# Portable welding carriage on a magnetic rail

**Who and why**
- For small fabrication shops, tank and boat builders and welding schools that buy from a catalogue.
- Long straight seams welded by hand are uneven and tiring.

**What it is**
- A motor carriage that carries a MIG or TIG torch along a straight rail. Magnets hold the rail to the steel plate. The torch can swing like a pendulum to fill wide seams.

**What it must do**
- Weld at least 1.1 m per rail. Rails join for longer seams.
- Travel at up to 1,040 mm/min, both ways, and stop by itself at the rail's ends.
- Weave up to 20 mm to each side at 25 mm/s or more.
- Carry a torch of 16 to 22 mm diameter; torch and hose weigh 3 kg.
- Move the torch by hand at least 35 mm across the seam and 35 mm in height.
- Lean the torch up to 45° across the seam and tilt it up to 20° along the seam, either way.
- Work on flat and upright seams, and hold its place if the mains fails.
- Let the user free the carriage from its drive and push it by hand.

**Limits**
- At most 20 kg with rail and magnets, carried by one handle that takes 200 N.
- The control that frees the drive survives a 150 N push.
- Nothing but torch and hose more than 350 mm above the plate.
- 220 V, 50/60 Hz, 75 W.
- Torch insulated from the carriage.
- Lives with spatter and grinding dust.

**Business**
- 300 a year.
- Factory cost under €1,500, with all tooling paid back in the first year.

# The design

## What an upright seam asks

Flat work is easy; the upright rail sets the forces. I allow 16.6 kg for the whole machine. About 13 kg moves, torch included, so the drive must lift 13 × 9.81 = 128 N plus hose drag. The magnets must hold everything: (16.6 + 3) × 9.81 = 192 N along the plate. Two bought switchable magnets of 1,000 N each give 2,000 × 0.2 = 400 N of friction on clean steel. Making magnets for 300 machines a year would not pay.

## A toothed drive

A rubber wheel on the rail would be cheaper. At a friction of 0.3 it needs 128 / 0.3 = 427 N of pressure just to hold still, and grinding dust takes that grip away. A rack and pinion does not slip. The rack is a 10 mm square bar of C45, module 1.5, screwed into the rail's top. The rail is 318 whole teeth long, 1,498.5 mm, so joined rails keep the pitch.

The pinion has 20 teeth. At 11 rpm it would travel at π × 30 × 11 = 1,037 mm/min, 3 short of the brief. So a bought 24 V gear motor of 12 rpm drives it, at π × 30 × 12 = 1,131 mm/min; its 5.5 N m give 5.5 / 0.015 = 367 N. Its spring brake closes when current fails.

The motor is 128 mm long. Stood upright above the pinion it would end about 267 mm over the plate, and the 82 mm control box on top would reach 349 mm before any switch. So it lies across the rail, in line with the pinion and under the box.

## Freeing the pinion

Pinion, bearings and motor sit in a carrier that rocks on an 8 mm pin. Two 100 N springs press it down 64.5 mm from the pin; the teeth are 38 mm from it. That gives 200 × 64.5 / 38 = 339 N at the teeth, less what the overhanging motor takes off. At the 550 N peak the teeth push apart with 550 × tan 20° = 200 N, so they stay in mesh.

A lever turns an eccentric through 180° and lifts the pinion by more than 4 mm, against 3 mm of tooth engagement. The eccentric can only lift. If teeth land tip on tip, only the springs push.

## Rail and rollers

The rail is 42 mm wide and extruded in 6063. At 450 m a year a simple die pays back, and one section gives roller flanges, rack groove, T-slot and room for a joining key. Milling these from bar over 1.5 m would cost far more.

Four stainless spool rollers grip the two flanges, 182 mm apart along the rail. The torch alone, up to 267 mm from the rail's middle when leaned, adds 30 × 0.267 = 8 N m, or about 200 N over the 39 mm between the flanges' bearing faces, shared by two rollers a side. Each runs on two sealed 696 bearings. The two on the torch side sit in bushes with 0.5 mm of eccentricity to take up play.

## Setting the torch by hand

Bought ball guides would run more smoothly, but cost more and need a lock. I use two dovetail slides with brass gibs and M10 × 1.5 screws. The thread's lead angle is 3°, well below its friction angle, so the slides stay where they are set. Each moves ±20 mm. The long cross slide is cut from an extrusion, the short height slide milled.

## The pendulum

At the clamp the torch is 55 mm from the weave axis, so it asks 30 × 0.055 = 1.65 N m. A stepper with a 27:1 gearhead in line gives 0.16 × 27 = 4.3 N m before losses, and leaves the shaft's rear end no place for a home flag. I set the motor beside the shaft and add a 20:40 spur pair: 54:1, 8.6 N m before losses, rated at 4 N m. The motor's brake holds 0.14 × 54 = 7.6 N m without current.

The 12 mm shaft runs in two 6001 bearings behind a lip seal. Stop pins limit it to ±18°.

## Holding and insulating the torch

A split block grips the shaft through a phenolic sleeve; one M6 screw sets the lean. A steel disc on the block carries the vee-jawed holder, and a cone-point screw sets the tilt. The block stands 4 mm from the gear case's boss.

## Making 300 a year

Casting dies would not pay back in a year, so chassis, carrier, head and clamp are milled from 6061, with 7075 for the split block. Covers and the control box's shell are laser-cut, folded and welded 1.2 mm steel. Shafts, rollers and bushes are turned. Motors, magnets, knobs, levers and power supply are catalogue parts.

## Power and cables

A 24 V, 65 W supply in the box feeds both motors. Stop, or a loss of mains, drops one relay that cuts both drives and the torch trigger and closes both brakes. The travel motor's leads rise through a grommet in the box floor. A screened lead hangs in one free loop to the weaving head and ends in plugs there.

## Building and servicing it

Rack and magnets go on the rail first. The roller yokes are run on from its ends, and the chassis with its drive is bolted over them. End stops, slides, head, clamp and box follow. Holes under the carrier let a key reach the motor's coupling screws. The head comes off with one lever and one plug.

## Check against the brief

- **Seam length:** met. The buffers allow 1,290 mm; the end sensor stops the weld 7 mm earlier at each end, which leaves 1,276 mm. Rails join in pitch.
- **Speed:** not shown under load. The motor's nominal 12 rpm give 1,131 mm/min, and 1,040 needs 11.03 rpm; its speed under load is to be tested, and if it falls lower, the gearbox needs a smaller ratio.
- **End stops:** a sensor trips before rubber buffers meet; to be tested.
- **Weave:** speed met, width only with the torch leaned. With the head lowest, its axis is 154 mm above the plate; 20 mm needs 7.5°, and 12°/s gives 32 mm/s. An upright torch hangs 51.5 mm beside the axis, so its tip also rises 8 mm at one side and sinks 5 mm at the other. Leaned by about 20°, with the tip under the axis, it rises only 1.3 mm. For an upright torch the clamp must bring the tip under the axis, or the buyer must say whether the lean will do.
- **Torch and adjustment:** 16 to 22 mm and 40 mm on both slides are met. 3 kg is met with its weight at the clamp; the tilt lock under a hose's pull is to be tested.
- **Angles:** met. Lean is free past 45°. A 22 mm torch clears the gear case to about 22° of tilt.
- **Insulation:** met. The swivel axis stands 33 mm off the gear case. At 20° of tilt, some leans would bring a square jaw heel to 33 − 27.5 × cos 20° − 19 × sin 20° = 0.7 mm from the case, and spatter could bridge that. So the heel's corners are bevelled over their outer 10 mm, which leaves 33 − 27.5 × cos 20° − 9 × sin 20° = 4.1 mm. The holder's own corner comes to 3.9 mm.
- **Upright work:** missed for want of a safety chain and a rail brake. Magnet grip is met on clean steel; paint, thin plate and the motor brake are to be tested. Should the magnets slip, a safety chain from the rail's upper end to the work must catch the machine; how it fastens to the rail has to be worked out. The carriage must be held by hand before the lever is turned, or 13 kg run down the rail. A spring brake must grip the rail before the teeth part, and, until they mesh again, let go only while a grip at the handle is squeezed; its mechanism and cost have to be worked out.
- **Mass and handle:** not shown; 16.6 kg is 163 N, or 192 N with the torch, and 200 N puts only 100 N on each of the grip's M6 screws. Brake, chain and any third foot under the rail are still to be weighed: less than 20 − 16.6 = 3.4 kg is left for them, and if they weigh more than 200 − 192 = 8 N, the torch must come off before carrying. But 16.6 kg is an allowance: the 10 kg that move without the torch and 6.7 kg of rail, rack and magnets already pass it. All parts have to be added up before release; until then the torch comes off anyway.
- **Freeing the drive:** met; the pinion lifts clear of the rack. On the lever, 150 N at 92 mm puts 1,310 N on the 4 mm stop pin, 105 MPa in shear, and about 1,400 N on the dog-point screw that keeps the lever's housing from turning, 140 MPa on its seat; both hold. The bought zinc lever is to be tested.
- **Height:** met, 298 mm.
- **Power:** 220 V is met, as the supply takes 85 to 264 V. The loads draw 2.2 A at 24 V, or 53 W; at about 87% efficiency that is 61 W of the 75 W allowed; to be tested.
- **Dust and spatter:** sealed bearings, a lip seal and dust strips; to be tested.
- **Cost:** not costed. Bought magnets and motors, plain dovetails and no casting dies serve it. Parts, labour and all tooling, the extrusion dies included, have to be priced over 300 machines against €1,500 before release.

Other points remain. Between its feet the rail sags by 0.5 mm if they hold it rigidly and 2.1 mm if they do not, which matters for TIG. This stays open: the rail needs a third foot under its middle, or the buyer must name the change in arc length he can take. The rollers do not open, so the carriage leaves the rail only over its end. Through aluminium spacers, mains earth would reach the plate by way of rail and magnets, and with the work clamp off, welding current could burn the cord's earth wire. So the spacers between rail and magnets are milled from glass-epoxy laminate, and each magnet's screw ends 2.5 mm below the shoe that sits in the spacer. The safety chain must not bridge them either, so it needs an insulating link; the strength of spacers and link is to be tested. The work clamp must still be on before welding.

The model below still lacks the safety chain and the rail brake. I will not release it without them.

design.py (build123d, millimetres) builds the pieces and their assembly, and ends with product, the parts list, where each made piece names the folder of its shop programs. Its other words: bodies: what moves as one, the first standing still; joins: how the copies of a body hold; joints: a tree, each at 0 in the pose drawn; stops: copies that meet at the end of a range; couples: gears, screws, belts and cables; followers: pushed along until they touch; springs: their two ends; order: each copy with the way it comes from, and how far; show: about six seconds of the product at work; carries: the load of its use; yearly: how many are made in a year; spec: the ratings, loads, sizes and flows of such a product; drives: what moves each axis; tools: tool points with their payload; harnesses: wires and cables with their ends, holds and runs, cut to length. Part 1 of 4:

FILE: design.py
"""Magnetic rail welding carriage with a pendulum weaver. X runs along the rail, the torch side is -Y."""

from math import acos, asin, atan2, cos, degrees, hypot, pi, radians, sin, sqrt, tan

from build123d import *


X, Y, Z, O = Vector(1, 0, 0), Vector(0, 1, 0), Vector(0, 0, 1), Vector(0, 0, 0)
CUT = Mode.SUBTRACT
LOW = (Align.CENTER, Align.CENTER, Align.MIN)


def polar(r, angle):
    return r * cos(radians(angle)), r * sin(radians(angle))


def span(size, middle=0):
    return middle - size / 2, middle + size / 2


# ---- Standard parts, by thread size; screws that are no setting go in with thread locker
PITCH = {3: 0.5, 4: 0.7, 5: 0.8, 6: 1, 8: 1.25, 10: 1.5}
CLEARANCE = {3: 3.4, 4: 4.5, 5: 5.5, 6: 6.6, 8: 9}
CAP_HEAD = {3: 5.5, 4: 7, 5: 8.5, 6: 10}  # ISO 4762
BUTTON_HEAD = {3: 5.7, 4: 7.6, 5: 9.5, 6: 10.5}  # ISO 7380
SUNK_HEAD = 2.24  # ISO 10642, times the thread
NUT = {3: (5.5, 2.4), 4: (7, 3.2), 5: (8, 4.7)}  # ISO 4032: across flats, height
B696, B6000, B6001 = (6, 15, 5), (10, 26, 8), (12, 28, 8)  # sealed ball bearings: bore, outside, width
CLIP_GROOVE = (9.6, 1.1)  # DIN 471 on a 10 mm shaft
PINION_KEYWAY, WHEEL_KEYWAY = (3, 6.4), (4, 7.8)  # DIN 6885: width, floor from the axis
GLAND_HOLE, GX16_HOLE, CLINCH_HOLE = 12.3, 16.2, 4.2  # M12 gland and fuse holder, GX16 socket, M3 clinch parts
DOWEL, LEAD_IN = 4, 0.5
END_FLOAT = 0.2  # of a shaft between its bearing shoulders
PRESS, SLIP = 0.02, 0.03  # reamed under or over a bought pin, bush or ring
SHEET, BEND_R = 1.2, 1.2

# ---- Rail: origin in the middle of its underside
MODULE, RACK_TEETH = 1.5, 318
RACK_PITCH = pi * MODULE
RAIL_L = RACK_TEETH * RACK_PITCH  # 1500 nominal: whole teeth, so that sections join in pitch
RAIL_Z, RAIL_W, RAIL_H, RAIL_CORE = 80, 42, 24, 29
FLANGE_NOSE, FLANK = 6.6, 20
RACK, RACK_TOP = 10, 29.3  # square bar
RACK_SEAT = RACK_TOP - RACK
RACK_SCREWS = [49 * k * RACK_PITCH for k in range(-3, 4)]
T_SLOT = (5.3, 1.8, 11, 6.4)  # slot 5: mouth, lip, width, depth
KEY, KEY_Z, KEY_OUT = (90, 25, 6), 9, 40
KEY_ROOM = (25.4, 6.5)
KEY_X = RAIL_L / 2 + KEY_OUT - KEY[0] / 2
KEY_SCREWS = (-35, -10, 33)  # the third locks the next section

# ---- Magnets: origin in the sole, under the rail's middle
MAGNET_X = (-555, 555)
MAGNET_W, MAGNET_H, MAGNET_Y = 50, 55, (-59, 40)
ROTOR_D, ROTOR_L, ROTOR_Z = 32, 94, 27.5
SPACER, SHOE_W = (60, 47, 20), 42
SHOE_T = RAIL_Z - MAGNET_H - SPACER[2]
TENON, SPACER_FLOOR = (44, 36, 10.5), 7  # the spacer insulates: 2.5 mm of air between tenon and magnet screw
TENON_SCREWS, TENON_SCREW_Z = (-11, 11), -6.5
SHOE_SCREWS, SHOE_SCREW_SEAT = (-10, 10), -5.2

# ---- Chassis: origin in its underside, over the rail's middle, at the handle's front face
CHASSIS_Z = 115
BODY_X, BODY_Y, BODY_H = (-101, -12), (-72, 45), 52
DECK_Y, DECK_H = -38, 37
TAIL_X, TAIL_Y, TAIL_T = -148, -41, 10
BAY_Y, BAY_H = -35.5, 45  # room for the drive carrier
LOW_BAY_Y, LOW_BAY_H = -66, 31  # room for the carrier's toe
SIDE_X, SIDE_Z, SIDE_T = (-100, 0), (-21, DECK_H), 10
SIDE_SCREWS = [(x, z) for x in (-94, -6) for z in (6, 28)]
SIDE_SCREW_SINK = 5.5
UPRIGHT_T, UPRIGHT_Y, UPRIGHT_H, UPRIGHT_CORNER, FOOT_Y = 12, (-72, -42), 183, 7, -3
FRONT_SCREWS = [(-43, 15), (-16, 40)]
REAR_SCREWS = [(-64, 17.5), (-49, 28)]
GRIP_D, GRIP_AT, GRIP_THREAD, GRIP_L = 22, (-57, 165), (6, 15), BODY_X[1] - BODY_X[0]

# ---- Rollers: origin on the axis, level with the rail's flange
ROLLER_X, ROLLER_Y, ROLLER_Z = (17, -165), 29.8, RAIL_Z + RAIL_H / 2
ROLLER_D, ROLLER_ROOT, ROLLER_H, ROLLER_BORE, ROLLER_PLAY = 24, 17, 22, 12, 0.02
ROLLER_SEAT = B696[1] - 0.01  # N7
BUSH_D, BUSH_FLATS, BUSH_H, ECCENTRIC = 9, 13, 5.5, 0.5
AXLE_L, AXLE_THREAD, AXLE_SHIM, SPACER_BORE = 35, 9.5, 0.5, 6.2  # shoulder screw
ARM_WASHER = (6.4, 14, 2.5)  # between roller and yoke
YOKE_T, YOKE_ARM, YOKE_ARM_T, YOKE_BAR, YOKE_STEP, YOKE_SCREW_X = 9, 16, 5, (-42.5, -20), -15, -35.5
BUSH_SPIGOT = (BUSH_D - 0.04, 0.3 - YOKE_ARM_T, 0)  # the bush's head stands on the yoke's arm
RACK_WAY = RAIL_Z + RACK_TOP + 1.2  # what passes over the rack stays above this

# ---- End stops: a block, clamped anywhere in the rail's slot, first trips the end sensor, then meets the lug with its buffer
STOP_X, STOP_L, STOP_Y, STOP_T, STOP_SCREWS = (-692, 644), 60, (-8, 26.5), 20, (-16, 16)
STOP_ARM, STOP_ARM_Y, STOP_RELIEF, STOP_STEP = 10, 39.5, 9, -8  # the roller axles pass over the step
STOP_PAD_T, STOP_PAD_Y, STOP_WEB_Y = 6.2, 10.5, 20
LUG_AT, LUG, LUG_FLANGE, LUG_SCREWS = Vector(-98.5, 33.5, CHASSIS_Z), (20, 12, 56), (47, 11), (-19, 19)
BUFFER_D, BUFFER_L, BUFFER_STUD, BUFFER_Z = 12, 8, 10, 66
END_SENSOR = (8, 1, 30)  # inductive, M8 x 1: thread, pitch, length
SENSOR_CLIP_AT = Vector(BODY_X[0], BODY_Y[1], TAIL_T / 2)  # on the chassis

# ---- Travel drive: origin on the pinion's axis, over the rack
PINION_TEETH, PINION_W, PINION_HUB = 20, 12, (-8, 22)
PINION_BACKLASH = 0.06  # a rack that lies higher lifts the carrier against its springs
DRIVE_AT = Vector(-50, 0, RAIL_Z + RACK_TOP - MODULE + MODULE * PINION_TEETH / 2)
CARRIER_W, CARRIER_Y, CARRIER_Z, CARRIER_LUG = 48, (-19, 50), (-16, 22), (28, 33.5)
CARRIER_WINDOW = 35
TOE_Y, TOE_Z = -36, -10.5
SPRING_WIRE, SPRING_D, SPRING_COILS, SPRING_FREE, SPRING_SEAT = 2, 14, 14, 66, 1.5  # 100 N each: 300 N at the pinion
SPRING_FEET = [Vector(x, -26.5, TOE_Z - SPRING_SEAT) for x in (-10, 10)]
SPRING_L = CHASSIS_Z + BAY_H - DRIVE_AT.Z - TOE_Z + 2 * SPRING_SEAT
PIVOT, PIVOT_D, PIVOT_L, CARRIER_LIFT = Vector(0, 38, 25), 8, 70, 7.5
CARRIER_SCREWS = [(x, z) for x in (-18.5, 18.5) for z in (-7, 14)]
MOTOR_PLATE_X, MOTOR_PLATE_Z, MOTOR_PLATE_T = (-33, 53), (-21.6, 41.4), 12
MOTOR_Y = CARRIER_Y[1] + MOTOR_PLATE_T
GEARHEAD, GEARHEAD_L, GEARHEAD_RISE, GEARHEAD_PILOT = 60, 42, 10, 3
GEARHEAD_SCREWS = [(x, z + GEARHEAD_RISE) for x, z in (polar(35, 45 + 90 * k) for k in range(4))]
TRAVEL_SHAFT_D, STEPPER_SHAFT_D, FLAT = 10, 8, 1  # FLAT: depth of a flat under a set screw
SHAFT_END, SHAFT_HUB, COUPLING_Y = -18.5, (PINION_HUB[1] + B6000[2], 56), (40, 46.5)
PINION_KEY = (Plane((B6000[0] / 2, 0, 7), x_dir=Z, z_dir=X), 16, PINION_KEYWAY[0], 1.8)  # slot: mouth, length, width, depth
COUPLING_L, SLEEVE_BORE = 20, 22
KEY_HOLE, SLEEVE_SCREW_Y = 4.5, 35  # a key reaches the coupling screws from below, through carrier and sleeve
PINION_CLIP = PINION_HUB[0] - B6000[2]
HOOD_L, HOOD_LAP, HOOD_NOTCH = 134, 8, 22
HOOD_SIDE_SCREWS, HOOD_FLOOR_SCREWS = (0, 24), (-12, 40)

# ---- Release: origin where its axis leaves the chassis, z along the rail
# Springs hold the pinion in the rack and the lever on its stop; the greased eccentric can only lift, and rests past dead centre when released
RELEASE_AT = Vector(BODY_X[1], 12, 131)
HOUSING = [(22, -11, 17), (24, 17, 42), (34, 42, 60)]  # diameter, from, to
HOUSING_L, HOUSING_FLATS, HOUSING_SEAT = HOUSING[-1][2], 22, HOUSING[0][0] + SLIP
DOG, DOG_SCREW_L, DOG_SEAT, DOG_AT = (4, 3), 16, 4.1, Vector(0, 8.5, -6)  # an M6 dog point clocks the housing
COLLAR_D, COLLAR_BORE = 28, 22.25
CAM_BUSH = (10, 14, 10)  # sintered bronze
HOUSING_BORE = CAM_BUSH[1] - PRESS
CAM_D, CAM_HEAD, CAM_TOP, CAM_END, CAM_PIN, CAM_PIN_L = CAM_BUSH[0] - 0.04, 28, 70, -13.5, 6, 6.5
LEVER_SPIGOT, LEVER_PIN_Z, LEVER_PIN_L = 11, 5.5, 18
CAM_STEPS = [(CAM_D, CAM_END, HOUSING_L + 0.05), (CAM_HEAD, HOUSING_L + 0.05, CAM_TOP), (CAM_D, CAM_TOP, CAM_TOP + LEVER_SPIGOT)]
THROW, CAM_ANGLE, CAM_PUSH, RELEASE_TURN = 2, -35, 115, 180  # CAM_PUSH: the way in which the pin bears on its ring
CAM_STOP_R, STOP_GROOVE, DETENT_Z, DETENT_SEAT = 10.5, (DOWEL + 0.4, 4.6), 46.5, 2.4
STOP_PLAY = degrees(0.2 / CAM_STOP_R)
DETENT_SEATS = [Vector(*polar(1, a), 0) for a in (-90, -90 - RELEASE_TURN)]
DETENT_AT, DETENT_BALL, DETENT_STROKE = Vector(0, -5.9, DETENT_Z), 3, 0.8
LEVER_ANGLE = 27
CAM_RING, RING_SEAT = (12, 18, 7), 7.2  # wide enough for the lever to close while the teeth stand tip on tip
RING_AT = (Vector(CARRIER_W / 2, RELEASE_AT.Y, RELEASE_AT.Z - DRIVE_AT.Z) + Vector(0, *polar(THROW, CAM_ANGLE))
           - Vector(0, *polar((CAM_RING[0] - CAM_PIN) / 2, CAM_PUSH)))
CAM_CLIP = HOUSING[0][1] - 0.1

# ---- Slides: origin on the screw's axis at the body's knob end; z toward the knob, y out of the open face
# Ways, gibs, screws and thrust washers are fitted with MoS2 lithium grease
SLIDE_W, SLIDE_T, CROSS_L, HEIGHT_L, STROKE = 56, 22, 240, 100, 20
CROSS_AT = Vector(-142, 135, 207)
END_T = 6
HEIGHT_AT = Vector(CROSS_AT.X, CROSS_AT.Y - CROSS_L - END_T - SLIDE_T / 2, 230)
WAY_HALF, WAY_TOP, WAY_FLOOR, WAY_ANGLE, TROUGH = 16, 10, 2, 30, (10, -8.5)  # 60 degree dovetail
STRIP_GROOVE = (19.6, 7.8, 9.1)  # half width, from, to
END_SCREWS = [(x, y) for x in (-23, 23) for y in (-6, 6)]
SADDLE_L, SADDLE_NECK, SADDLE_TOP = HEIGHT_L - 2 * STROKE, 25, 19
SADDLE_SCREWS = [(x, z) for x in (-7.5, 7.5) for z in (-20, 20)]
GIB_L, GIB_T, GIB_GAP, GIB_SEAT, GIB_SEAT_D, GIB_Y, GIB_SCREWS = 99, 3, 0.2, 0.9, 3.2, 5.4, (-30, 0, 30)
SLIDE_NUT, NUT_POCKET, SCREW_WAY = (18, (-8.2, 9), 20), 9.3, 5.7
SLIDE_STOPS = [(x, z) for z in span(SADDLE_L + 2 * STROKE + DOWEL) for x in span(27)]
STRIP_L = (CROSS_L - SADDLE_L) / 2 - STROKE - DOWEL - 0.4  # between an end plate and the stop pins
LEAD_D, LEAD_THREAD, JOURNAL, JOURNAL_L = 10, 70, 8, 44  # M10 x 1.5
THRUST = (8.2, 14, 1)
STEM_SHIM, SHIM_Z = (8, 14, 0.5), END_T + THRUST[2] + 0.04  # DIN 988, picked from 0.2 to 0.8 at assembly for the screw's end float
STEM_D, STEM_PIN_Z, KNOB_Z, KNOB_SCREW_Z = 12, 16, 26, 8
ADAPTER_W, ADAPTER_Z = 72, (-55, 29)
ADAPTER_SCREWS = [(x, z) for x in (-17, 17) for z in (-45, 0)]
GUIDE_SCREWS = [Vector(ADAPTER_W / 2, -END_T / 2, z) for z in (-33, -45)]  # for a hose guide
BRACKET_T, BRACKET_FOOT_H, BRACKET_H = 12, 40, 100
BRACKET_SCREWS = [(y, z) for y in (-14, 14) for z in (10, 32)]
BRACKET_AT = Vector(CROSS_AT.X + SADDLE_TOP, CROSS_AT.Y - CROSS_L / 2, CHASSIS_Z + TAIL_T)
HEAD_PIN, HEAD_PIN_L, HEAD_PIN_FLAT, HEAD_PIN_NOTCH = 20, 20, 8.5, 10  # the lip beyond the notch keeps a slack head on

# ---- Oscillator: origin on the weave axis, in the head plate's back
PAD_T, PAD_GAP = 3.8, 0.3
HEAD_AT = Vector(HEIGHT_AT.X + SLIDE_W / 2 + PAD_GAP + PAD_T, -192, 174)
HEAD_T, HEAD_Y, HEAD_Z = 9, (-71, 73), (-42, 28)
CASE_T, CASE_Y, CASE_Z, CASE_WALL, CASE_EDGE = 22, (-53, 55), (-40, 26), 3, 1.2
BOSSES = [(34, 13.5), (30, 19)]  # diameter, height over the case
SEAL = (12, 22, 5)
GREASE_PLUG_X = 10.8  # over the case, between bearing and seal
PIN_AT = HEIGHT_AT + Vector(0, -SADDLE_TOP, -HEIGHT_L / 2) - HEAD_AT
BLOCK_X, BLOCK_T, BLOCK_Z = -47, 21, -14
BLOCK_Y = PIN_AT.Y - BLOCK_T / 2
BLOCK_SCREWS = (-5, 19)
CASE_SCREWS = [(-32, 19), (22, 20), (4, -34), (48, -32)]
CASE_DOWELS = [(-46, -33), (49, 7)]
PAD_Y, PAD_SCREWS = 67, (4, -34)
WEAVE_MODULE, WEAVE_TEETH, WHEEL_TEETH, WEAVE_BACKLASH = 1, 20, 40, 0.04
STEPPER_ANGLE = 210
STEPPER_AT = polar(WEAVE_MODULE * (WEAVE_TEETH + WHEEL_TEETH) / 2, STEPPER_ANGLE)
STEPPER_PILOT, STEPPER_GEAR_L, STEPPER_L, STEPPER_W = 22, 33, 53, 42.3  # flat NEMA 17 with a 36 mm gearhead
STEPPER_BRAKE = (32, 14)  # closes without current; 3 kg at the torch ask 0.03 of its 0.14 N m
STEPPER_SOCKET, SENSOR_SOCKET = Vector(-46, 0, STEPPER_W / 2 + 2), Vector(-11.5, 21, 3.5)  # JST PH
STEPPER_SCREWS = [polar(14, STEPPER_ANGLE + 45 + 90 * k) for k in range(4)]
REAR_BEARING_X, FRONT_BEARING_X = 2, HEAD_T + CASE_T
WHEEL_HUB, WHEEL_FACE = (10, 23), (11.5, 19.5)
WEAVE_PINION, WEAVE_PINION_SCREW = (11, 20, 27), 23.5  # teeth from, to, hub to
WHEEL_KEY = (Plane((B6001[0] / 2, 0, 16.5), x_dir=Z, z_dir=X), 10, WHEEL_KEYWAY[0], 2.5)
VANE_X, VANE_T, FLAG_T, VANE_SQUARE, VANE_ARM, SWING, SWING_PIN_R = -2, 6, 3, 9, 8, 18, 18.5
SWING_PINS = [polar(SWING_PIN_R, 90 + s * (SWING + degrees(asin((VANE_ARM + DOWEL) / 2 / SWING_PIN_R)))) for s in (-1, 1)]
VANE_THREAD = (4, 9)
SENSOR_SCREWS = [(22, -9.5), (22, 9.5)]
COVER_Y, COVER_STEP, COVER_DEEP, COVER_LOW = (-50, 29), -1, 70, 25
COVER_POSTS = [(-40, 18), (15, -27)]
HEAD_GLAND = Vector(-56, COVER_STEP, 15.5)
CLIP_AT, CLIP_ANGLE, CLIP_REACH = Vector(HEAD_T / 2, 60, HEAD_Z[0]), 45, 9
LEAD_CABLE, CORD, SENSOR_CABLE = 6.4, 6.4, 3.5

# ---- Torch clamp: origin on the swivel axis, in the disc's outer face
SLEEVE_D, SPLIT_X, SPLIT_Y, SPLIT_DROP, SLIT = 16, (54, 74), (-17.5, 14.5), 29, 2.5
# The clamp is insulated from the machine: 4 mm of air, and 5 mm along the sleeve, whose collar also keeps the clamp on
SLEEVE_STEPS = [(SLEEVE_D, SPLIT_X[0] - 3.5, SPLIT_X[1]), (18, SPLIT_X[1], SPLIT_X[1] + 1.5)]
WEAVE_STEPS = [(B6001[0], VANE_X - VANE_T + 0.4, WHEEL_HUB[1]), (16, WHEEL_HUB[1], FRONT_BEARING_X), (B6001[0], FRONT_BEARING_X, SPLIT_X[1] - 2)]
SWIVEL_DROP, SWIVEL_HOLE, DISC_D, DISC_T, DISC_FLAT, INSULATOR_BORE = 19, 6.2, 54, 4, -10, B6001[0] + 0.1
DISC_DOWEL, DISC_THREAD, PINCH_WASHER = (5, 12), (6, 9), (6.4, 12, 1.6)  # the disc is dowelled to the split block, and is its screw's nut
SPIGOT, SPIGOT_GROOVE, SPIGOT_GROOVE_Z = (16, 13), [(8, 3.6), (6, 1.6)], 6.6  # vee: radius and half width at rim and root
LOCK_TIP, LOCK_POINT, LOCK_L = Vector(0, -7.5, -6.3), 2, 16  # an M6 cone point bears on the vee's outer flank, and draws the holder to the disc
SWIVEL_AT = HEAD_AT + Vector(sum(SPLIT_X) / 2, SPLIT_Y[0] - DISC_T, -SWIVEL_DROP)
HOLDER_X, HOLDER_H, HOLDER_FACE, VEE = (-24, 28), 38, -27, (11, 8.5)  # vee: half width, depth; takes 16 to 22 mm
WAIST, WAIST_Y = 13, (-15.5, -6.5)
JAW_PIN, JAW_EAR, JAW_HEEL, TONGUE, JAW_GAP = (-17, -38), 5.5, (-10.5, 4.5), 12, 1
JAW_HOLLOW = (9.5, -8.5, -15)  # depth, and x of its slope toward the hinge: it clears a 22 mm torch
JAW_BEVEL = (6.5, 10)  # of the heel's corners, along x and z: 4 mm of air to the gear case at 20 degrees of tilt
BOLT_EYE, BOLT_FLATS, BOLT_THREAD = (12, -6, 7), 8.2, 10  # eye: diameter, from, to
BOLT_PIN, BOLT_ANGLE, BOLT_SLOT, BOLT_SEAT, BOLT_L = (18, -20), -76, 8.4, 17, 60
CLAMP_PIN, CLAMP_PIN_L, BOLT_ROOM, JAW_FORKS = 4, 36, 10.5, (-8.5, 7.5)
NUT_SEAT = (-17, 6)  # with the fork, long enough for the star nut to sit square on a 22 mm torch
TORCH_AT = SWIVEL_AT + Vector(0, -30, 0)

# ---- Control box: origin in the middle of its underside
BOX_AT = Vector(-28, 48.5, CHASSIS_Z + BODY_H)
BOX_W, BOX_L, BOX_H, LIP, TAB = 116, 180, 82, 8, 15
BOX_SCREWS = [(-36, -58), (9, -74), (9, -16), (-36, -16)]
PANEL = (110, 179, 1.5)
PANEL_SCREWS = [(x, y) for x in (-49, 49) for y in (-82.5, 82.5)]
DIAL_Y = [-63 + 31 * k for k in range(5)]
SWITCH_X = -34
DIALS = [(18, y) for y in DIAL_Y] + [(SWITCH_X, y) for y in DIAL_Y[3:]]
BUTTONS, TOGGLES = [(SWITCH_X, -67.5), (SWITCH_X, -46)], [(SWITCH_X, -24.5), (SWITCH_X, -3)]
WINDOW, WINDOWS = (12, 14), [(40, y) for y in DIAL_Y[:2] + DIAL_Y[3:]]
SPEED_WINDOW, SPEED_AT = (11, 22), (-14, DIAL_Y[4])
LAMPS = [(-24 + 5 * k, 27) for k in range(5)]
PANE_LAP, PANE_T = 2, 1
DATA_PLATE, DATA_PLATE_Z = (178, 46, 0.5), 56
POT_H, BOARD_T, STANDOFF_H = 10, 1.6, 8
DISPLAY_OUTLINE = [(-8, -74), (49, -74), (49, 74), (-48, 74), (-48, 14), (-8, 14, 1)]
DISPLAY_PLUGS = {"J1": (0, -8), "J2": (0, -52)}  # under the board
MAIN_BOARD, MAIN_Y = (96, 88), -30
MAIN_HOLES = [(x, y) for x in (-43.5, 43.5) for y in (-39.5, 39.5)]
MAIN_PLUGS = {"J1": (-14, 36), "J2": (19, 38), "J3": (-20, -10), "J4": (-29, 33), "J5": (40, -8), "J7": (-27, 0)}
SUPPLY, SUPPLY_Y = (76.2, 50.8), 58  # 3 x 2 inch open frame, 5 mm clear of the wall
SUPPLY_HOLES = [(x, y) for x in (-34.9, 34.9) for y in (-22.2, 22.2)]
SUPPLY_PLUG_X, SUPPLY_PLUG_H = 33, 11
GROMMET_AT, GROMMET_D = (12, 24), 16  # the travel motor's plug passes it
STANDOFFS = [(x, y + MAIN_Y) for x, y in MAIN_HOLES] + [(x, y + SUPPLY_Y) for x, y in SUPPLY_HOLES]
FLOOR_HOLES = [(CLEARANCE[4], BOX_SCREWS), (CLINCH_HOLE, STANDOFFS), (GROMMET_D, [GROMMET_AT])]
WEAVE_SOCKET, MAINS_GLAND = (-34, 48), (-4, 67)  # x, z in the end walls
TRIGGER_SOCKET, FUSE_AT, EARTH_AT = (-36, 52), (38, 52), (17, 62)
PANEL_EARTH, EARTH_SPOT = (-14, 4), 14  # round each earth stud this circle is masked and stays bare metal
SENSOR_GLAND = Vector(-BOX_W / 2, 6, 32)
PLUG_AT, PLUG_WAY, PLUG_L = Vector(255, 180, 21), Vector(*polar(1, 102), 0), 48


# ---------------------------------------------------------------- features

def seat(at, way, across=None):
    """A place whose z points along way."""
    return Location(Plane(Vector(at), x_dir=across, z_dir=way))


def block(xs, ys, zs, mode=Mode.ADD):
    with Locations((sum(xs) / 2, sum(ys) / 2, sum(zs) / 2)):
        Box(abs(xs[1] - xs[0]), abs(ys[1] - ys[0]), abs(zs[1] - zs[0]), mode=mode)


def boss(points, way, d, length, mode=Mode.ADD):
    with Locations(*[seat(p, way) for p in points]):
        Cylinder(d / 2, length, align=LOW, mode=mode)


def drill(points, way, d, depth):
    boss(points, way, d, depth, CUT)


def sink(points, way, d, to):
    """A 90 degree cone from diameter d at the face down to diameter to."""
    with Locations(*[seat(p, way) for p in points]):
        Cone(d / 2, to / 2, (d - to) / 2, align=LOW, mode=CUT)


def bore(points, way, d, depth):
    """A fitting bore with its lead-in."""
    drill(points, way, d, depth)
    sink(points, way, d + 2 * LEAD_IN, d)


def tap(points, way, d, depth):
    """A blind thread, with its core hole three pitches deeper."""
    drill(points, way, d, depth)
    drill(points, way, d - PITCH[d], depth + 3 * PITCH[d])


def counterbore(points, way, d, depth, head_depth):
    drill(points, way, CLEARANCE[d], depth)
    drill(points, way, CAP_HEAD[d] + (1 if d > 3 else 0.5), head_depth)


def countersink(points, way, d, depth):
    drill(points, way, CLEARANCE[d], depth)
    sink(points, way, SUNK_HEAD * d, CLEARANCE[d])


def outline(points, plane=Plane.XY):
    """A sketch through corners (u, v) or (u, v, radius)."""
    with BuildSketch(plane, mode=Mode.PRIVATE) as sketch:
        with BuildLine():
            Polyline([p[:2] for p in points], close=True)
        make_face()
        for u, v, radius in (p for p in points if len(p) == 3 and p[2]):
            fillet(sketch.vertices().sort_by_distance((u, v, 0))[0], radius)
    return sketch.sketch


def prism(axis, points, start, end, mode=Mode.ADD):
    """An outline extruded along an axis. Its corners are (y, z) along X, (x, z) along Y and (x, y) along Z."""
    plane = Plane.YZ.offset(start) if axis == X else Plane.XZ.offset(-start) if axis == Y else Plane.XY.offset(start)
    extrude(outline(points, plane), end - start, dir=axis, mode=mode)


def frame(us, vs, radius=0):
    return [(us[0], vs[0], radius), (us[1], vs[0], radius), (us[1], vs[1], radius), (us[0], vs[1], radius)]


def mirrored(points):
    """A half outline and its mirror image in u."""
    return points + [(-p[0], *p[1:]) for p in reversed(points)]


def spin(points, mode=Mode.ADD):
    """A half section (radius, z) revolved about z."""
    revolve(outline(points, Plane.XZ), Axis.Z, mode=mode)


def turned(steps, hole=0, edge=LEAD_IN):
    """Steps (diameter, from, to) along z, chamfered at both ends."""
    points = [(d / 2, z) for d, *ends in steps for z in ends]
    (r0, z0), (r1, z1) = points[0], points[-1]
    if edge:
        points = [(r0 - edge, z0), (r0, z0 + edge), *points[1:-1], (r1, z1 - edge), (r1 - edge, z1)]
    spin([(hole / 2, z0), *points, (hole / 2, z1)])


def hexagon(flats, start, end, mode=Mode.ADD):
    prism(Z, [polar(flats / sqrt(3), 60 * k) for k in range(6)], start, end, mode)


def slot(plane, length, width, depth):
    """A round-ended slot along the plane's x, sunk against its normal."""
    with BuildSketch(plane, mode=Mode.PRIVATE) as sketch:
        SlotOverall(length, width)
    extrude(sketch.sketch, -depth, mode=CUT)


def gear(module, teeth, backlash, start, end):
    """Involute teeth of 20 degrees, one of them on +x."""
    pitch = module * teeth / 2
    base, root, tip = pitch * cos(radians(20)), pitch - 1.25 * module, pitch + module
    involute = lambda r: degrees(tan(acos(min(base / r, 1))) - acos(min(base / r, 1)))
    half = lambda r: 90 / teeth - degrees(backlash / 2 / pitch) + involute(pitch) - involute(r)
    foot = base if base > root + 0.1 else root
    with BuildSketch(Plane.XY.offset(start), mode=Mode.PRIVATE) as sketch:
        with BuildLine():
            for a in (360 * k / teeth for k in range(teeth)):
                for s in (-1, 1):
                    ThreePointArc(*[polar(r, a + s * half(r)) for r in (foot, pitch, tip)])
                    if foot > root:
                        Line(polar(root, a + s * half(root)), polar(foot, a + s * half(foot)))
                ThreePointArc(*[polar(tip, a + s * half(tip)) for s in (-1, 0, 1)])
                ThreePointArc(polar(root, a + half(root)), polar(root, a + 180 / teeth), polar(root, a + 360 / teeth - half(root)))
        make_face()
    extrude(sketch.sketch, end - start, dir=Z)


def lobes(d, count, scallop, depth, start, end):
    """A hand wheel's rim with finger scallops."""
    with BuildSketch(Plane.XY.offset(start), mode=Mode.PRIVATE) as sketch:
        Circle(d / 2)
        with PolarLocations(d / 2 + scallop - depth, count):
            Circle(scallop, mode=CUT)
        fillet(sketch.vertices(), 2.5)
    extrude(sketch.sketch, end - start)


# ---------------------------------------------------------------- rail

def flange_half(y):
    """Half the thickness of the rail's flange, y from the rail's middle."""
    return FLANGE_NOSE / 2 + (RAIL_W / 2 - y) * tan(radians(FLANK))


def rail_section():
    mouth, lip, wide, deep = T_SLOT
    core, nose, mid, groove = RAIL_CORE / 2, RAIL_W / 2, RAIL_H / 2, RACK / 2 + 0.1
    rim = mirrored([(wide / 2, deep), (wide / 2, lip), (mouth / 2, lip), (mouth / 2, 0), (core - 0.6, 0), (core, 0.6),
                    (core, mid - flange_half(core)), (nose, mid - flange_half(nose)), (nose, mid + flange_half(nose)),
                    (core, mid + flange_half(core)), (core, RAIL_H - 0.6), (core - 0.6, RAIL_H), (groove, RAIL_H), (groove, RACK_SEAT)])
    return rim, mirrored([(KEY_ROOM[0] / 2, KEY_Z), (KEY_ROOM[0] / 2, KEY_Z + KEY_ROOM[1])])


def make_rail():
    rim, keyway = rail_section()
    with BuildPart() as rail:
        prism(X, rim, *span(RAIL_L))
        prism(X, keyway, *span(RAIL_L), CUT)
        drill([(x, 0, RACK_SEAT) for x in RACK_SCREWS], -Z, CLEARANCE[4], 5)
        drill([(x, 0, 0) for x in RACK_SCREWS], Z, 7.5, KEY_Z)  # way for the rack screws
        drill([(KEY_X + x - RAIL_L * (x > 0), 0, 0) for x in KEY_SCREWS], Z, 4, KEY_Z)  # way for the key to the set screws
    return rail.part


def make_rack():
    lean, deep = tan(radians(20)), 2.25 * MODULE
    low, high = RACK_PITCH / 4 - 1.25 * MODULE * lean, RACK_PITCH / 4 + MODULE * lean
    tooth = [(low, RACK - deep), (high, RACK), (RACK_PITCH - high, RACK), (RACK_PITCH - low, RACK - deep)]
    teeth = [(k * RACK_PITCH + x - RAIL_L / 2, z) for k in range(RACK_TEETH) for x, z in tooth]
    with BuildPart() as rack:
        prism(Y, teeth + mirrored([(RAIL_L / 2, RACK - deep), (RAIL_L / 2, 0)]), *span(RACK))
        drill([(x, 0, 0) for x in RACK_SCREWS], Z, 4, RACK)
    return rack.part


def make_joining_key():
    with BuildPart() as key:
        Box(*KEY, align=LOW)
        chamfer(key.edges().filter_by(Axis.Z), 2)
        drill([(x, 0, 0) for x in KEY_SCREWS], Z, 5, KEY[2])
    return key.part


def make_rail_stop():
    """Origin in the rail's underside; one shape serves both ends."""
    (near, far), half, arm = STOP_Y, STOP_L / 2, STOP_ARM / 2
    with BuildPart() as stop:
        relief = [(arm + STOP_RELIEF, far), (arm + STOP_RELIEF, far - STOP_RELIEF / 2, 4.2), (arm, far - STOP_RELIEF / 2, 4.2)]
        prism(Z, mirrored([(half, near, 2), (half, far, 1), *relief, (arm, STOP_ARM_Y)]), -STOP_T, STOP_STEP)
        prism(Z, frame(span(STOP_L), (near, STOP_WEB_Y), 2), STOP_STEP, 0)
        block(span(STOP_L), (near, STOP_PAD_Y), (-STOP_T, -STOP_PAD_T), CUT)
        countersink([(x, 0, -STOP_PAD_T) for x in STOP_SCREWS], Z, 5, STOP_PAD_T)
        drill([(-arm, LUG_AT.Y, BUFFER_Z - RAIL_Z)], X, 4, STOP_ARM)
    return stop.part


def make_spacer():
    with BuildPart() as spacer:
        Box(*SPACER, align=LOW)
        prism(Z, frame(span(TENON[0] + 0.1), span(TENON[1] + 0.1), 4.5), SPACER_FLOOR, SPACER[2], CUT)
        countersink([(0, 0, SPACER_FLOOR)], -Z, 8, SPACER_FLOOR)
        for s in (-1, 1):
            drill([(s * SPACER[0] / 2, y, SPACER[2] + TENON_SCREW_Z) for y in TENON_SCREWS], -s * X, CLEARANCE[4], 9)
    return spacer.part


def make_shoe():
    with BuildPart() as shoe:
        Box(SPACER[0], SHOE_W, SHOE_T, align=LOW)
        prism(Z, frame(span(TENON[0]), span(TENON[1]), 4.6), -TENON[2], 0)
        counterbore([(x, 0, -TENON[2]) for x in SHOE_SCREWS], Z, 5, TENON[2] + SHOE_T, TENON[2] + SHOE_SCREW_SEAT)
        for s in (-1, 1):
            tap([(s * TENON[0] / 2, y, TENON_SCREW_Z) for y in TENON_SCREWS], -s * X, 4, 10)
    return shoe.part


# ---------------------------------------------------------------- chassis, handle and rollers

def make_chassis():
    (rear, front), (near, far), down = BODY_X, BODY_Y, Vector(0, 0, -CHASSIS_Z)
    pivot, dog = DRIVE_AT + PIVOT + down, Vector(front + DOG_AT.Z, RELEASE_AT.Y, BODY_H)
    box_screws = [BOX_AT + down + Vector(x, y, 0) for x, y in BOX_SCREWS]
    with BuildPart() as chassis:
        block(BODY_X, BODY_Y, (0, DECK_H))
        block(BODY_X, (DECK_Y, far), (DECK_H, BODY_H))
        prism(Z, [(TAIL_X, far, 2), (TAIL_X, TAIL_Y, 2), (rear, TAIL_Y, 8.5), (rear, near), (front, near), (front, far)], 0, TAIL_T)
        for y, high in ((BAY_Y, BAY_H), (LOW_BAY_Y, LOW_BAY_H)):
            prism(Z, frame(span(CARRIER_W + 0.2, DRIVE_AT.X), (y, far + 10), 6.5), 0, high, CUT)
        drill([(DRIVE_AT.X + foot.X, foot.Y, BAY_H) for foot in SPRING_FEET], Z, SPRING_D + 0.5, SPRING_SEAT)
        bore([(front, pivot.Y, pivot.Z)], -X, PIVOT_D - PRESS, PIVOT_L + 2)
        bore([RELEASE_AT + down], -X, HOUSING_SEAT, 15)
        drill([dog], -Z, 6, dog.Z + CHASSIS_Z - RELEASE_AT.Z)
        drill([dog], -Z, CLEARANCE[6], 11)
        tap([LUG_AT + down + X * x for x in LUG_SCREWS], Z, 5, 13)
        tap([SENSOR_CLIP_AT], -Y, 4, 8)
        tap([(x, y, 0) for x in (ROLLER_X[0] + YOKE_SCREW_X, ROLLER_X[1] - YOKE_SCREW_X) for y in (-ROLLER_Y, ROLLER_Y)], Z, 5, 13)
        tap([(x, near, z) for x, z in SIDE_SCREWS[:2]], Y, 5, 13)
        tap([(front, y, z) for y, z in FRONT_SCREWS], -X, 5, 9.2)
        tap([(rear, y, z) for y, z in REAR_SCREWS], X, 5, 9.2)
        tap([(rear, BRACKET_AT.Y + y, TAIL_T + z) for y, z in BRACKET_SCREWS], X, 5, 9.2)
        tap(box_screws, -Z, 4, 8)
    return chassis.part


def make_stop_lug():
    """Hangs under the chassis beside the rail and carries the end sensor. Origin in its top."""
    (wide, thick, high), (long, flange) = LUG, LUG_FLANGE
    with BuildPart() as lug:
        prism(Y, mirrored([(long / 2, 0), (long / 2, -flange), (wide / 2, -flange, 4.2), (wide / 2, -high, 1)]), *span(thick))
        drill([X * x for x in LUG_SCREWS], -Z, CLEARANCE[5], flange)
        drill([(0, -thick / 2, BUFFER_Z - LUG_AT.Z)], Y, END_SENSOR[0], thick)
    return lug.part


def make_side_plate():
    with BuildPart() as plate:
        block(SIDE_X, (-SIDE_T, 0), SIDE_Z)
        counterbore([(x, -SIDE_T, z) for x, z in SIDE_SCREWS], Y, 5, SIDE_T, SIDE_SCREW_SINK)
    return plate.part


def upright_top():
    (near, far), top, c = UPRIGHT_Y, UPRIGHT_H, UPRIGHT_CORNER
    return [(far, top - c), (far - c, top), (near + c, top), (near, top - c)]


def make_front_upright():
    near, far = UPRIGHT_Y
    with BuildPart() as upright:
        prism(X, [(near, 0), (FOOT_Y, 0), (FOOT_Y, BODY_H - 5, 3), (far, BODY_H - 5, 4.5), *upright_top()], 0, UPRIGHT_T)
        drill([(0, y, z) for y, z in FRONT_SCREWS], X, CLEARANCE[5], UPRIGHT_T)
        drill([(0, *GRIP_AT)], X, CLEARANCE[6], UPRIGHT_T)
        tap([(x + UPRIGHT_T, near, z) for x, z in SIDE_SCREWS[2:]], Y, 5, 13)
    return upright.part


def make_rear_upright():
    near, far = UPRIGHT_Y
    with BuildPart() as upright:
        prism(X, [(near, TAIL_T), (far, TAIL_T), *upright_top()], 0, UPRIGHT_T)
        drill([(0, y, z) for y, z in REAR_SCREWS], X, CLEARANCE[5], UPRIGHT_T)
        drill([(0, *GRIP_AT)], X, CLEARANCE[6], UPRIGHT_T)
    return upright.part


def make_grip():
    with BuildPart() as grip:
        turned([(GRIP_D, 0, GRIP_L)])
        tap([O], Z, *GRIP_THREAD)
        tap([(0, 0, GRIP_L)], -Z, *GRIP_THREAD)
    return grip.part


def make_roller_yoke():
    """Origin in its top, between the rollers."""
    wide, inner, tip = ROLLER_Y + YOKE_ARM / 2, ROLLER_Y - YOKE_ARM / 2, YOKE_ARM / 2
    with BuildPart() as yoke:
        half = [(wide, YOKE_BAR[0], 2), (wide, tip, 7.5), (inner, tip, 7.5), (inner, YOKE_BAR[1], 6.5)]
        prism(Z, [(x, y, r) for y, x, r in mirrored(half)], -YOKE_T, 0)
        block((YOKE_STEP + 2, tip), (-wide, wide), (YOKE_ARM_T - YOKE_T, 0), CUT)
        block((YOKE_BAR[0], 0), span(RACK + 4), (-YOKE_T, RACK_WAY - CHASSIS_Z), CUT)
        bore([(0, y, -YOKE_T) for y in (-ROLLER_Y, ROLLER_Y)], Z, BUSH_D, YOKE_T)
        countersink([(YOKE_SCREW_X, y, -YOKE_T) for y in (-ROLLER_Y, ROLLER_Y)], Z, 5, YOKE_T)
    return yoke.part


def roller_groove():
    """Radius and half width of the groove at the rim and at the root."""
    return [(d / 2, flange_half(ROLLER_Y - d / 2) + ROLLER_PLAY) for d in (ROLLER_D, ROLLER_ROOT)]


def make_roller():
    with BuildPart() as roller:
        turned([(ROLLER_D, *span(ROLLER_H))], ROLLER_BORE, 1)
        spin(roller_groove() + [(r, -z) for r, z in reversed(roller_groove())], CUT)
        for s in (-1, 1):
            bore([(0, 0, s * ROLLER_H / 2)], -s * Z, ROLLER_SEAT, B696[2])
    return roller.part


def make_roller_spacer():
    with BuildPart() as spacer:
        turned([(8.6, *span(ROLLER_H - 2 * B696[2]))], SPACER_BORE, 0)
    return spacer.part


def make_plain_bush():
    with BuildPart() as bush:
        turned([BUSH_SPIGOT, (BUSH_FLATS, 0, BUSH_H)], B696[0] + 0.1, 0.3)
    return bush.part


def make_eccentric_bush():
    """A spanner turns it from above the yoke, and holds it while the axle's nut is tightened."""
    with BuildPart() as bush:
        turned([BUSH_SPIGOT], edge=0)
        hexagon(BUSH_FLATS, 0, BUSH_H)
        drill([(-ECCENTRIC, 0, BUSH_H)], -Z, B696[0] + 0.1, BUSH_H + YOKE_ARM_T)
    return bush.part


# ---------------------------------------------------------------- travel drive and release

def make_carrier():
    (y0, y1), (z0, z1), (lug_y, lug_z) = CARRIER_Y, CARRIER_Z, CARRIER_LUG
    with BuildPart() as carrier:
        block(span(CARRIER_W), CARRIER_Y, CARRIER_Z)
        block(span(CARRIER_W), (lug_y, y1), (z1, lug_z))
        block(span(CARRIER_W), (TOE_Y, y0), (z0, TOE_Z))
        drill(SPRING_FEET, Z, SPRING_D + 0.5, SPRING_SEAT)
        block(span(CARRIER_W), (-7, 11), (z0, RACK_WAY - DRIVE_AT.Z), CUT)
        prism(Z, frame(span(CARRIER_WINDOW), (PINION_HUB[0] - 0.3, PINION_HUB[1] + 0.3), 4.2), z0, z1, CUT)
        bore([(0, y1, 0)], -Y, B6000[1], y1 - PINION_HUB[0] + B6000[2])
        drill([(0, y0, 0)], Y, 20.5, 5)
        drill([PIVOT - X * CARRIER_W / 2], X, PIVOT_D + SLIP, CARRIER_W)
        drill([RING_AT], -X, CAM_RING[1] - PRESS, RING_SEAT)
        drill([Y * y for y in COUPLING_Y], -Z, KEY_HOLE, -z0)
        drill([Y * SLEEVE_SCREW_Y], X, 4, CARRIER_W / 2)
        tap([(x, y1, z) for x, z in CARRIER_SCREWS], -Y, 5, 10)
    return carrier.part


def make_motor_plate():
    with BuildPart() as plate:
        block(MOTOR_PLATE_X, (-MOTOR_PLATE_T, 0), MOTOR_PLATE_Z)
        bore([O], -Y, B6000[1], MOTOR_PLATE_T)
        countersink([(x, 0, z) for x, z in CARRIER_SCREWS], -Y, 5, MOTOR_PLATE_T)
        drill([(x, 0, z) for x, z in GEARHEAD_SCREWS], -Y, 4, MOTOR_PLATE_T)
        tap([(MOTOR_PLATE_X[0], -MOTOR_PLATE_T / 2, z) for z in HOOD_SIDE_SCREWS], X, 4, 8)
        tap([(x, -MOTOR_PLATE_T / 2, MOTOR_PLATE_Z[0]) for x in HOOD_FLOOR_SCREWS], Z, 4, 8)
    return plate.part


def make_bearing_sleeve():
    with BuildPart() as sleeve:
        turned([(B6000[1] - 0.04, 0, MOTOR_Y - GEARHEAD_PILOT - SHAFT_HUB[0] - END_FLOAT)], SLEEVE_BORE)
        drill([Z * (y - SHAFT_HUB[0]) for y in COUPLING_Y], X, KEY_HOLE, B6000[1])
    return sleeve.part


def make_pinion():
    (a, b), face = PINION_HUB, PINION_W / 2
    with BuildPart() as pinion:
        turned([(15, a, -face), (20, -face, b - 1), (15, b - 1, b)], edge=0.3)
        gear(MODULE, PINION_TEETH, PINION_BACKLASH, -face, face)
        bore([(0, 0, b)], -Z, B6000[0], b - a)
        block((0, PINION_KEYWAY[1]), span(PINION_KEYWAY[0]), PINION_HUB, CUT)
    return pinion.part


def make_pinion_shaft():
    a, b = SHAFT_HUB
    with BuildPart() as shaft:
        turned([(B6000[0], SHAFT_END, a), (15, a, a + 1), (20, a + 1, b)])
        spin(frame((CLIP_GROOVE[0] / 2, 6), (PINION_CLIP - CLIP_GROOVE[1], PINION_CLIP)), CUT)
        bore([(0, 0, b)], -Z, TRAVEL_SHAFT_D, COUPLING_L)
        slot(*PINION_KEY)
        drill([(0, 0, y) for y in COUPLING_Y], X, 5, 11)
    return shaft.part


def make_motor_hood():
    """Top and both sides of the travel motor's cover; the rear side laps the motor plate."""
    (x0, x1), (z0, z1), t = MOTOR_PLATE_X, MOTOR_PLATE_Z, SHEET
    hole = BOX_AT + Vector(*GROMMET_AT, 0) - DRIVE_AT
    with BuildPart() as hood:
        prism(Y, [(x0 - t, z0 - t), (x0 - t, z1 + t, BEND_R + t), (x1, z1 + t, BEND_R + t), (x1, z0 - t),
                  (x1 - t, z0 - t), (x1 - t, z1, BEND_R), (x0, z1, BEND_R), (x0, z0 - t)], 0, HOOD_L)
        block((x0 - t, x0), (-MOTOR_PLATE_T, 0), (HOOD_SIDE_SCREWS[0] - HOOD_LAP, HOOD_SIDE_SCREWS[1] + HOOD_LAP))
        drill([(x0, -MOTOR_PLATE_T / 2, z) for z in HOOD_SIDE_SCREWS], -X, CLEARANCE[4], t)
        prism(Z, frame(span(HOOD_NOTCH, hole.X), span(2 * (hole.Y - MOTOR_Y) + HOOD_NOTCH), 10), z1, z1 + t, CUT)  # slides on past the leads
    return hood.part


def make_motor_pan():
    """Floor and end of the travel motor's cover, welded into the hood."""
    (x0, x1), (z0, z1), t = MOTOR_PLATE_X, MOTOR_PLATE_Z, SHEET
    with BuildPart() as pan:
        prism(X, [(-MOTOR_PLATE_T, z0 - t), (HOOD_L, z0 - t, BEND_R + t), (HOOD_L, z1), (HOOD_L - t, z1),
                  (HOOD_L - t, z0, BEND_R), (-MOTOR_PLATE_T, z0)], x0, x1 - t)
        fillet(pan.edges().filter_by(Axis.Y).group_by(Axis.Z)[-1], BEND_R + 0.3)
        drill([(x, -MOTOR_PLATE_T / 2, z0) for x in HOOD_FLOOR_SCREWS], -Z, CLEARANCE[4], t)
    return pan.part


def make_lever_housing():
    with BuildPart() as housing:
        turned(HOUSING, HOUSING_BORE, 1)
        bore([(0, 0, HOUSING_L)], -Z, HOUSING_BORE, 1)
        bore([(0, 0, HOUSING[0][1])], Z, HOUSING_BORE, 1)
        for s in (-1, 1):
            block(span(20), (s * HOUSING_FLATS / 2, s * 13), (23, 39), CUT)
        with BuildSketch(Plane.XY.offset(HOUSING_L)):  # limits the lever's turn
            SlotArc(Edge.make_three_point_arc(*[polar(CAM_STOP_R, a) for a in (STOP_PLAY, RELEASE_TURN / 2, RELEASE_TURN - STOP_PLAY)]), STOP_GROOVE[0])
        extrude(amount=-STOP_GROOVE[1], mode=CUT)
        drill([(0, 0, DETENT_Z)], -Y, 5, 18)
        drill([DOG_AT], Y, DOG_SEAT, DOG[1])
    return housing.part


def make_lever_collar():
    """The housing's shoulder seats on it."""
    with BuildPart() as collar:
        turned([(COLLAR_D, 0, HOUSING[0][2])], COLLAR_BORE, 1)
    return collar.part


def make_cam_ring():
    with BuildPart() as ring:
        turned([(CAM_RING[1] + 0.04, 0, CAM_RING[2])], CAM_RING[0], 0.3)
    return ring.part


def make_mesh_spring():
    return make_ring(SPRING_D - 2 * SPRING_WIRE, SPRING_D, SPRING_L)


def make_eccentric_shaft():
    with BuildPart() as shaft:
        turned(CAM_STEPS, edge=0)
        chamfer(shaft.edges().group_by(Axis.Z)[-1], LEAD_IN)
        spin(frame((CLIP_GROOVE[0] / 2, 6), (CAM_CLIP - CLIP_GROOVE[1], CAM_CLIP)), CUT)
        boss([(*polar(THROW, CAM_ANGLE), CAM_END)], -Z, CAM_PIN, CAM_PIN_L)
        drill([(0, -CAM_D, CAM_TOP + LEVER_PIN_Z)], Y, DOWEL - PRESS, 2 * CAM_D)
        drill([(CAM_STOP_R, 0, CAM_TOP)], -Z, DOWEL - PRESS, 10)
        for way in DETENT_SEATS:
            drill([way * 6 + Z * DETENT_Z], -way, DETENT_SEAT, 3)
    return shaft.part


# ---------------------------------------------------------------- slides

def way_half(y):
    return WAY_HALF + (WAY_TOP - y) * tan(radians(WAY_ANGLE))


def slide_section(fluted, stock=0):
    """stock: what the extrusion leaves on the way's floor and flanks for the dovetail cutter."""
    (wide, y0, y1), w, t, floor = STRIP_GROOVE, SLIDE_W / 2, SLIDE_T / 2, WAY_FLOOR + stock
    flank = lambda y: (way_half(y) - stock, y)
    groove = [flank(y0), (wide, y0), (wide, y1), flank(y1)] * fluted
    flutes = [(w - deep, y + dy) for y in (3.5, -3.5) for deep, dy in ((0, 1), (0.7, 0), (0, -1))] * fluted
    return mirrored([TROUGH, (TROUGH[0], floor), flank(floor), *groove, (WAY_HALF, WAY_TOP - stock / tan(radians(WAY_ANGLE))), (WAY_HALF, t),
                     (w - 1, t), (w, t - 1), *flutes, (w, 1 - t), (w - 1, -t)])


def slide_body(length, gib_side, fluted):
    prism(Z, slide_section(fluted), -length, 0)
    tap([(x, y, 0) for x, y in END_SCREWS], -Z, 4, 12)
    tap([(x, y, -length) for x, y in END_SCREWS], Z, 4, 12)
    drill([(gib_side * SLIDE_W / 2, GIB_Y, z - length / 2) for z in GIB_SCREWS], -gib_side * X, 3, 11)


def make_cross_body():
    with BuildPart() as body:
        slide_body(CROSS_L, -1, True)
        drill([(x, WAY_FLOOR, z - CROSS_L / 2) for x, z in SLIDE_STOPS], -Y, DOWEL - PRESS, SLIDE_T)
    return body.part


def make_height_body():
    with BuildPart() as body:
        slide_body(HEIGHT_L, 1, False)
        tap([(x, -SLIDE_T / 2, z + CROSS_AT.Z - HEIGHT_AT.Z) for x, z in ADAPTER_SCREWS], Y, 5, 7.5)
    return body.part

def saddle(gib_side):
    """The male dovetail, with a way for the screw and a pocket in which the nut finds the screw's axis."""
    flank = lambda less: [(way_half(y) - less, y) for y in (WAY_FLOOR + 1.3, WAY_TOP)]
    half = lambda less: [(flank(less)[0][0], WAY_FLOOR + 0.03), *flank(less), (SADDLE_NECK / 2, WAY_TOP), (SADDLE_NECK / 2, SADDLE_TOP)]
    prism(Z, [(gib_side * x, y) for x, y in half(GIB_GAP + GIB_T + 0.04)] + [(-gib_side * x, y) for x, y in reversed(half(0.04))], *span(SADDLE_L))
    block(span(LEAD_D + 1.5), (0, SCREW_WAY), span(SADDLE_L), CUT)
    prism(Y, frame(span(SLIDE_NUT[0] + 0.4), span(SLIDE_NUT[2] + 0.05), 3.2), 0, NUT_POCKET, CUT)


def make_cross_saddle():
    with BuildPart() as part:
        saddle(-1)
        tap([(x, SADDLE_TOP, z) for x, z in SADDLE_SCREWS], -Y, 5, 9.2)
    return part.part


def make_height_saddle():
    with BuildPart() as part:
        saddle(1)
        boss([(0, SADDLE_TOP, 0)], Y, HEAD_PIN - 0.04, HEAD_PIN_L)
        block(span(HEAD_PIN), span(HEAD_PIN_NOTCH, SADDLE_TOP + BLOCK_T / 2), (HEAD_PIN_FLAT, HEAD_PIN), CUT)
        chamfer(part.faces().sort_by(Axis.Y)[-1].edges(), LEAD_IN)
    return part.part


def gib_section():
    ys = (WAY_FLOOR + 0.1, WAY_TOP)
    return [(way_half(y) - GIB_GAP, y) for y in ys] + [(way_half(y) - GIB_GAP - GIB_T, y) for y in reversed(ys)]


GIB_TIP = way_half(GIB_Y) - GIB_GAP - GIB_SEAT  # where the set screws bear


def make_gib():
    with BuildPart() as gib:
        prism(Z, gib_section(), *span(GIB_L))
        drill([(GIB_TIP, GIB_Y, z) for z in GIB_SCREWS], X, GIB_SEAT_D, 4)
    return gib.part


def make_slide_nut():
    wide, high, long = SLIDE_NUT
    with BuildPart() as nut:
        prism(Y, frame(span(wide), span(long), 3.3), *high)
        drill([(0, 0, -long / 2)], Z, LEAD_D, long)
    return nut.part


def make_end_plate():
    with BuildPart() as plate:
        Box(SLIDE_W, SLIDE_T, END_T, align=LOW)
        chamfer(plate.edges().filter_by(Axis.Z), 1)
        drill([O], Z, JOURNAL, END_T)
        drill([O], Z, THRUST[1] + 0.5, THRUST[2])
        countersink([(x, y, END_T) for x, y in END_SCREWS], -Z, 4, END_T)
    return plate.part


def make_lead_screw(body):
    with BuildPart() as screw:
        turned([(LEAD_D, -(body + LEAD_THREAD) / 2, 0), (JOURNAL - 0.04, 0, JOURNAL_L)])
        block((JOURNAL / 2 - FLAT, JOURNAL), span(JOURNAL), (KNOB_Z + 2, JOURNAL_L), CUT)
        drill([(-5, 0, STEM_PIN_Z)], X, 3 - PRESS, 10)
    return screw.part


def make_cross_screw():
    return make_lead_screw(CROSS_L)


def make_height_screw():
    return make_lead_screw(HEIGHT_L)


def make_knob_stem():
    """Pinned to the screw; it takes the thrust. Origin at the pin."""
    with BuildPart() as stem:
        turned([(STEM_D, SHIM_Z + STEM_SHIM[2] - STEM_PIN_Z, KNOB_Z - STEM_PIN_Z)], JOURNAL, 0.3)
        drill([(-STEM_D / 2, 0, 0)], X, 3, STEM_D)
    return stem.part


def make_dust_strip():
    with BuildPart() as strip:
        Box(2 * STRIP_GROOVE[0] - 0.5, STRIP_L, 1, align=LOW)
    return strip.part


def make_adapter():
    """Closes the cross slide and carries the height slide."""
    with BuildPart() as plate:
        prism(Y, frame(span(ADAPTER_W), ADAPTER_Z, 3), -END_T, 0)
        countersink([(y, -END_T, x) for x, y in END_SCREWS], Y, 4, END_T)
        drill([(x, 0, z) for x, z in ADAPTER_SCREWS], -Y, CLEARANCE[5], END_T)
        tap(GUIDE_SCREWS, -X, 3, 7)
    return plate.part


def make_slide_bracket():
    foot, rise = BODY_X[0] - BRACKET_AT.X, CROSS_AT.Z - BRACKET_AT.Z
    with BuildPart() as bracket:
        block((0, BRACKET_T), span(SLIDE_W), (0, BRACKET_H))
        block((0, foot), span(SLIDE_W), (0, BRACKET_FOOT_H))
        drill([(0, y, z) for y, z in BRACKET_SCREWS] + [(0, y, rise + z) for z, y in SADDLE_SCREWS], X, CLEARANCE[5], foot)
    return bracket.part
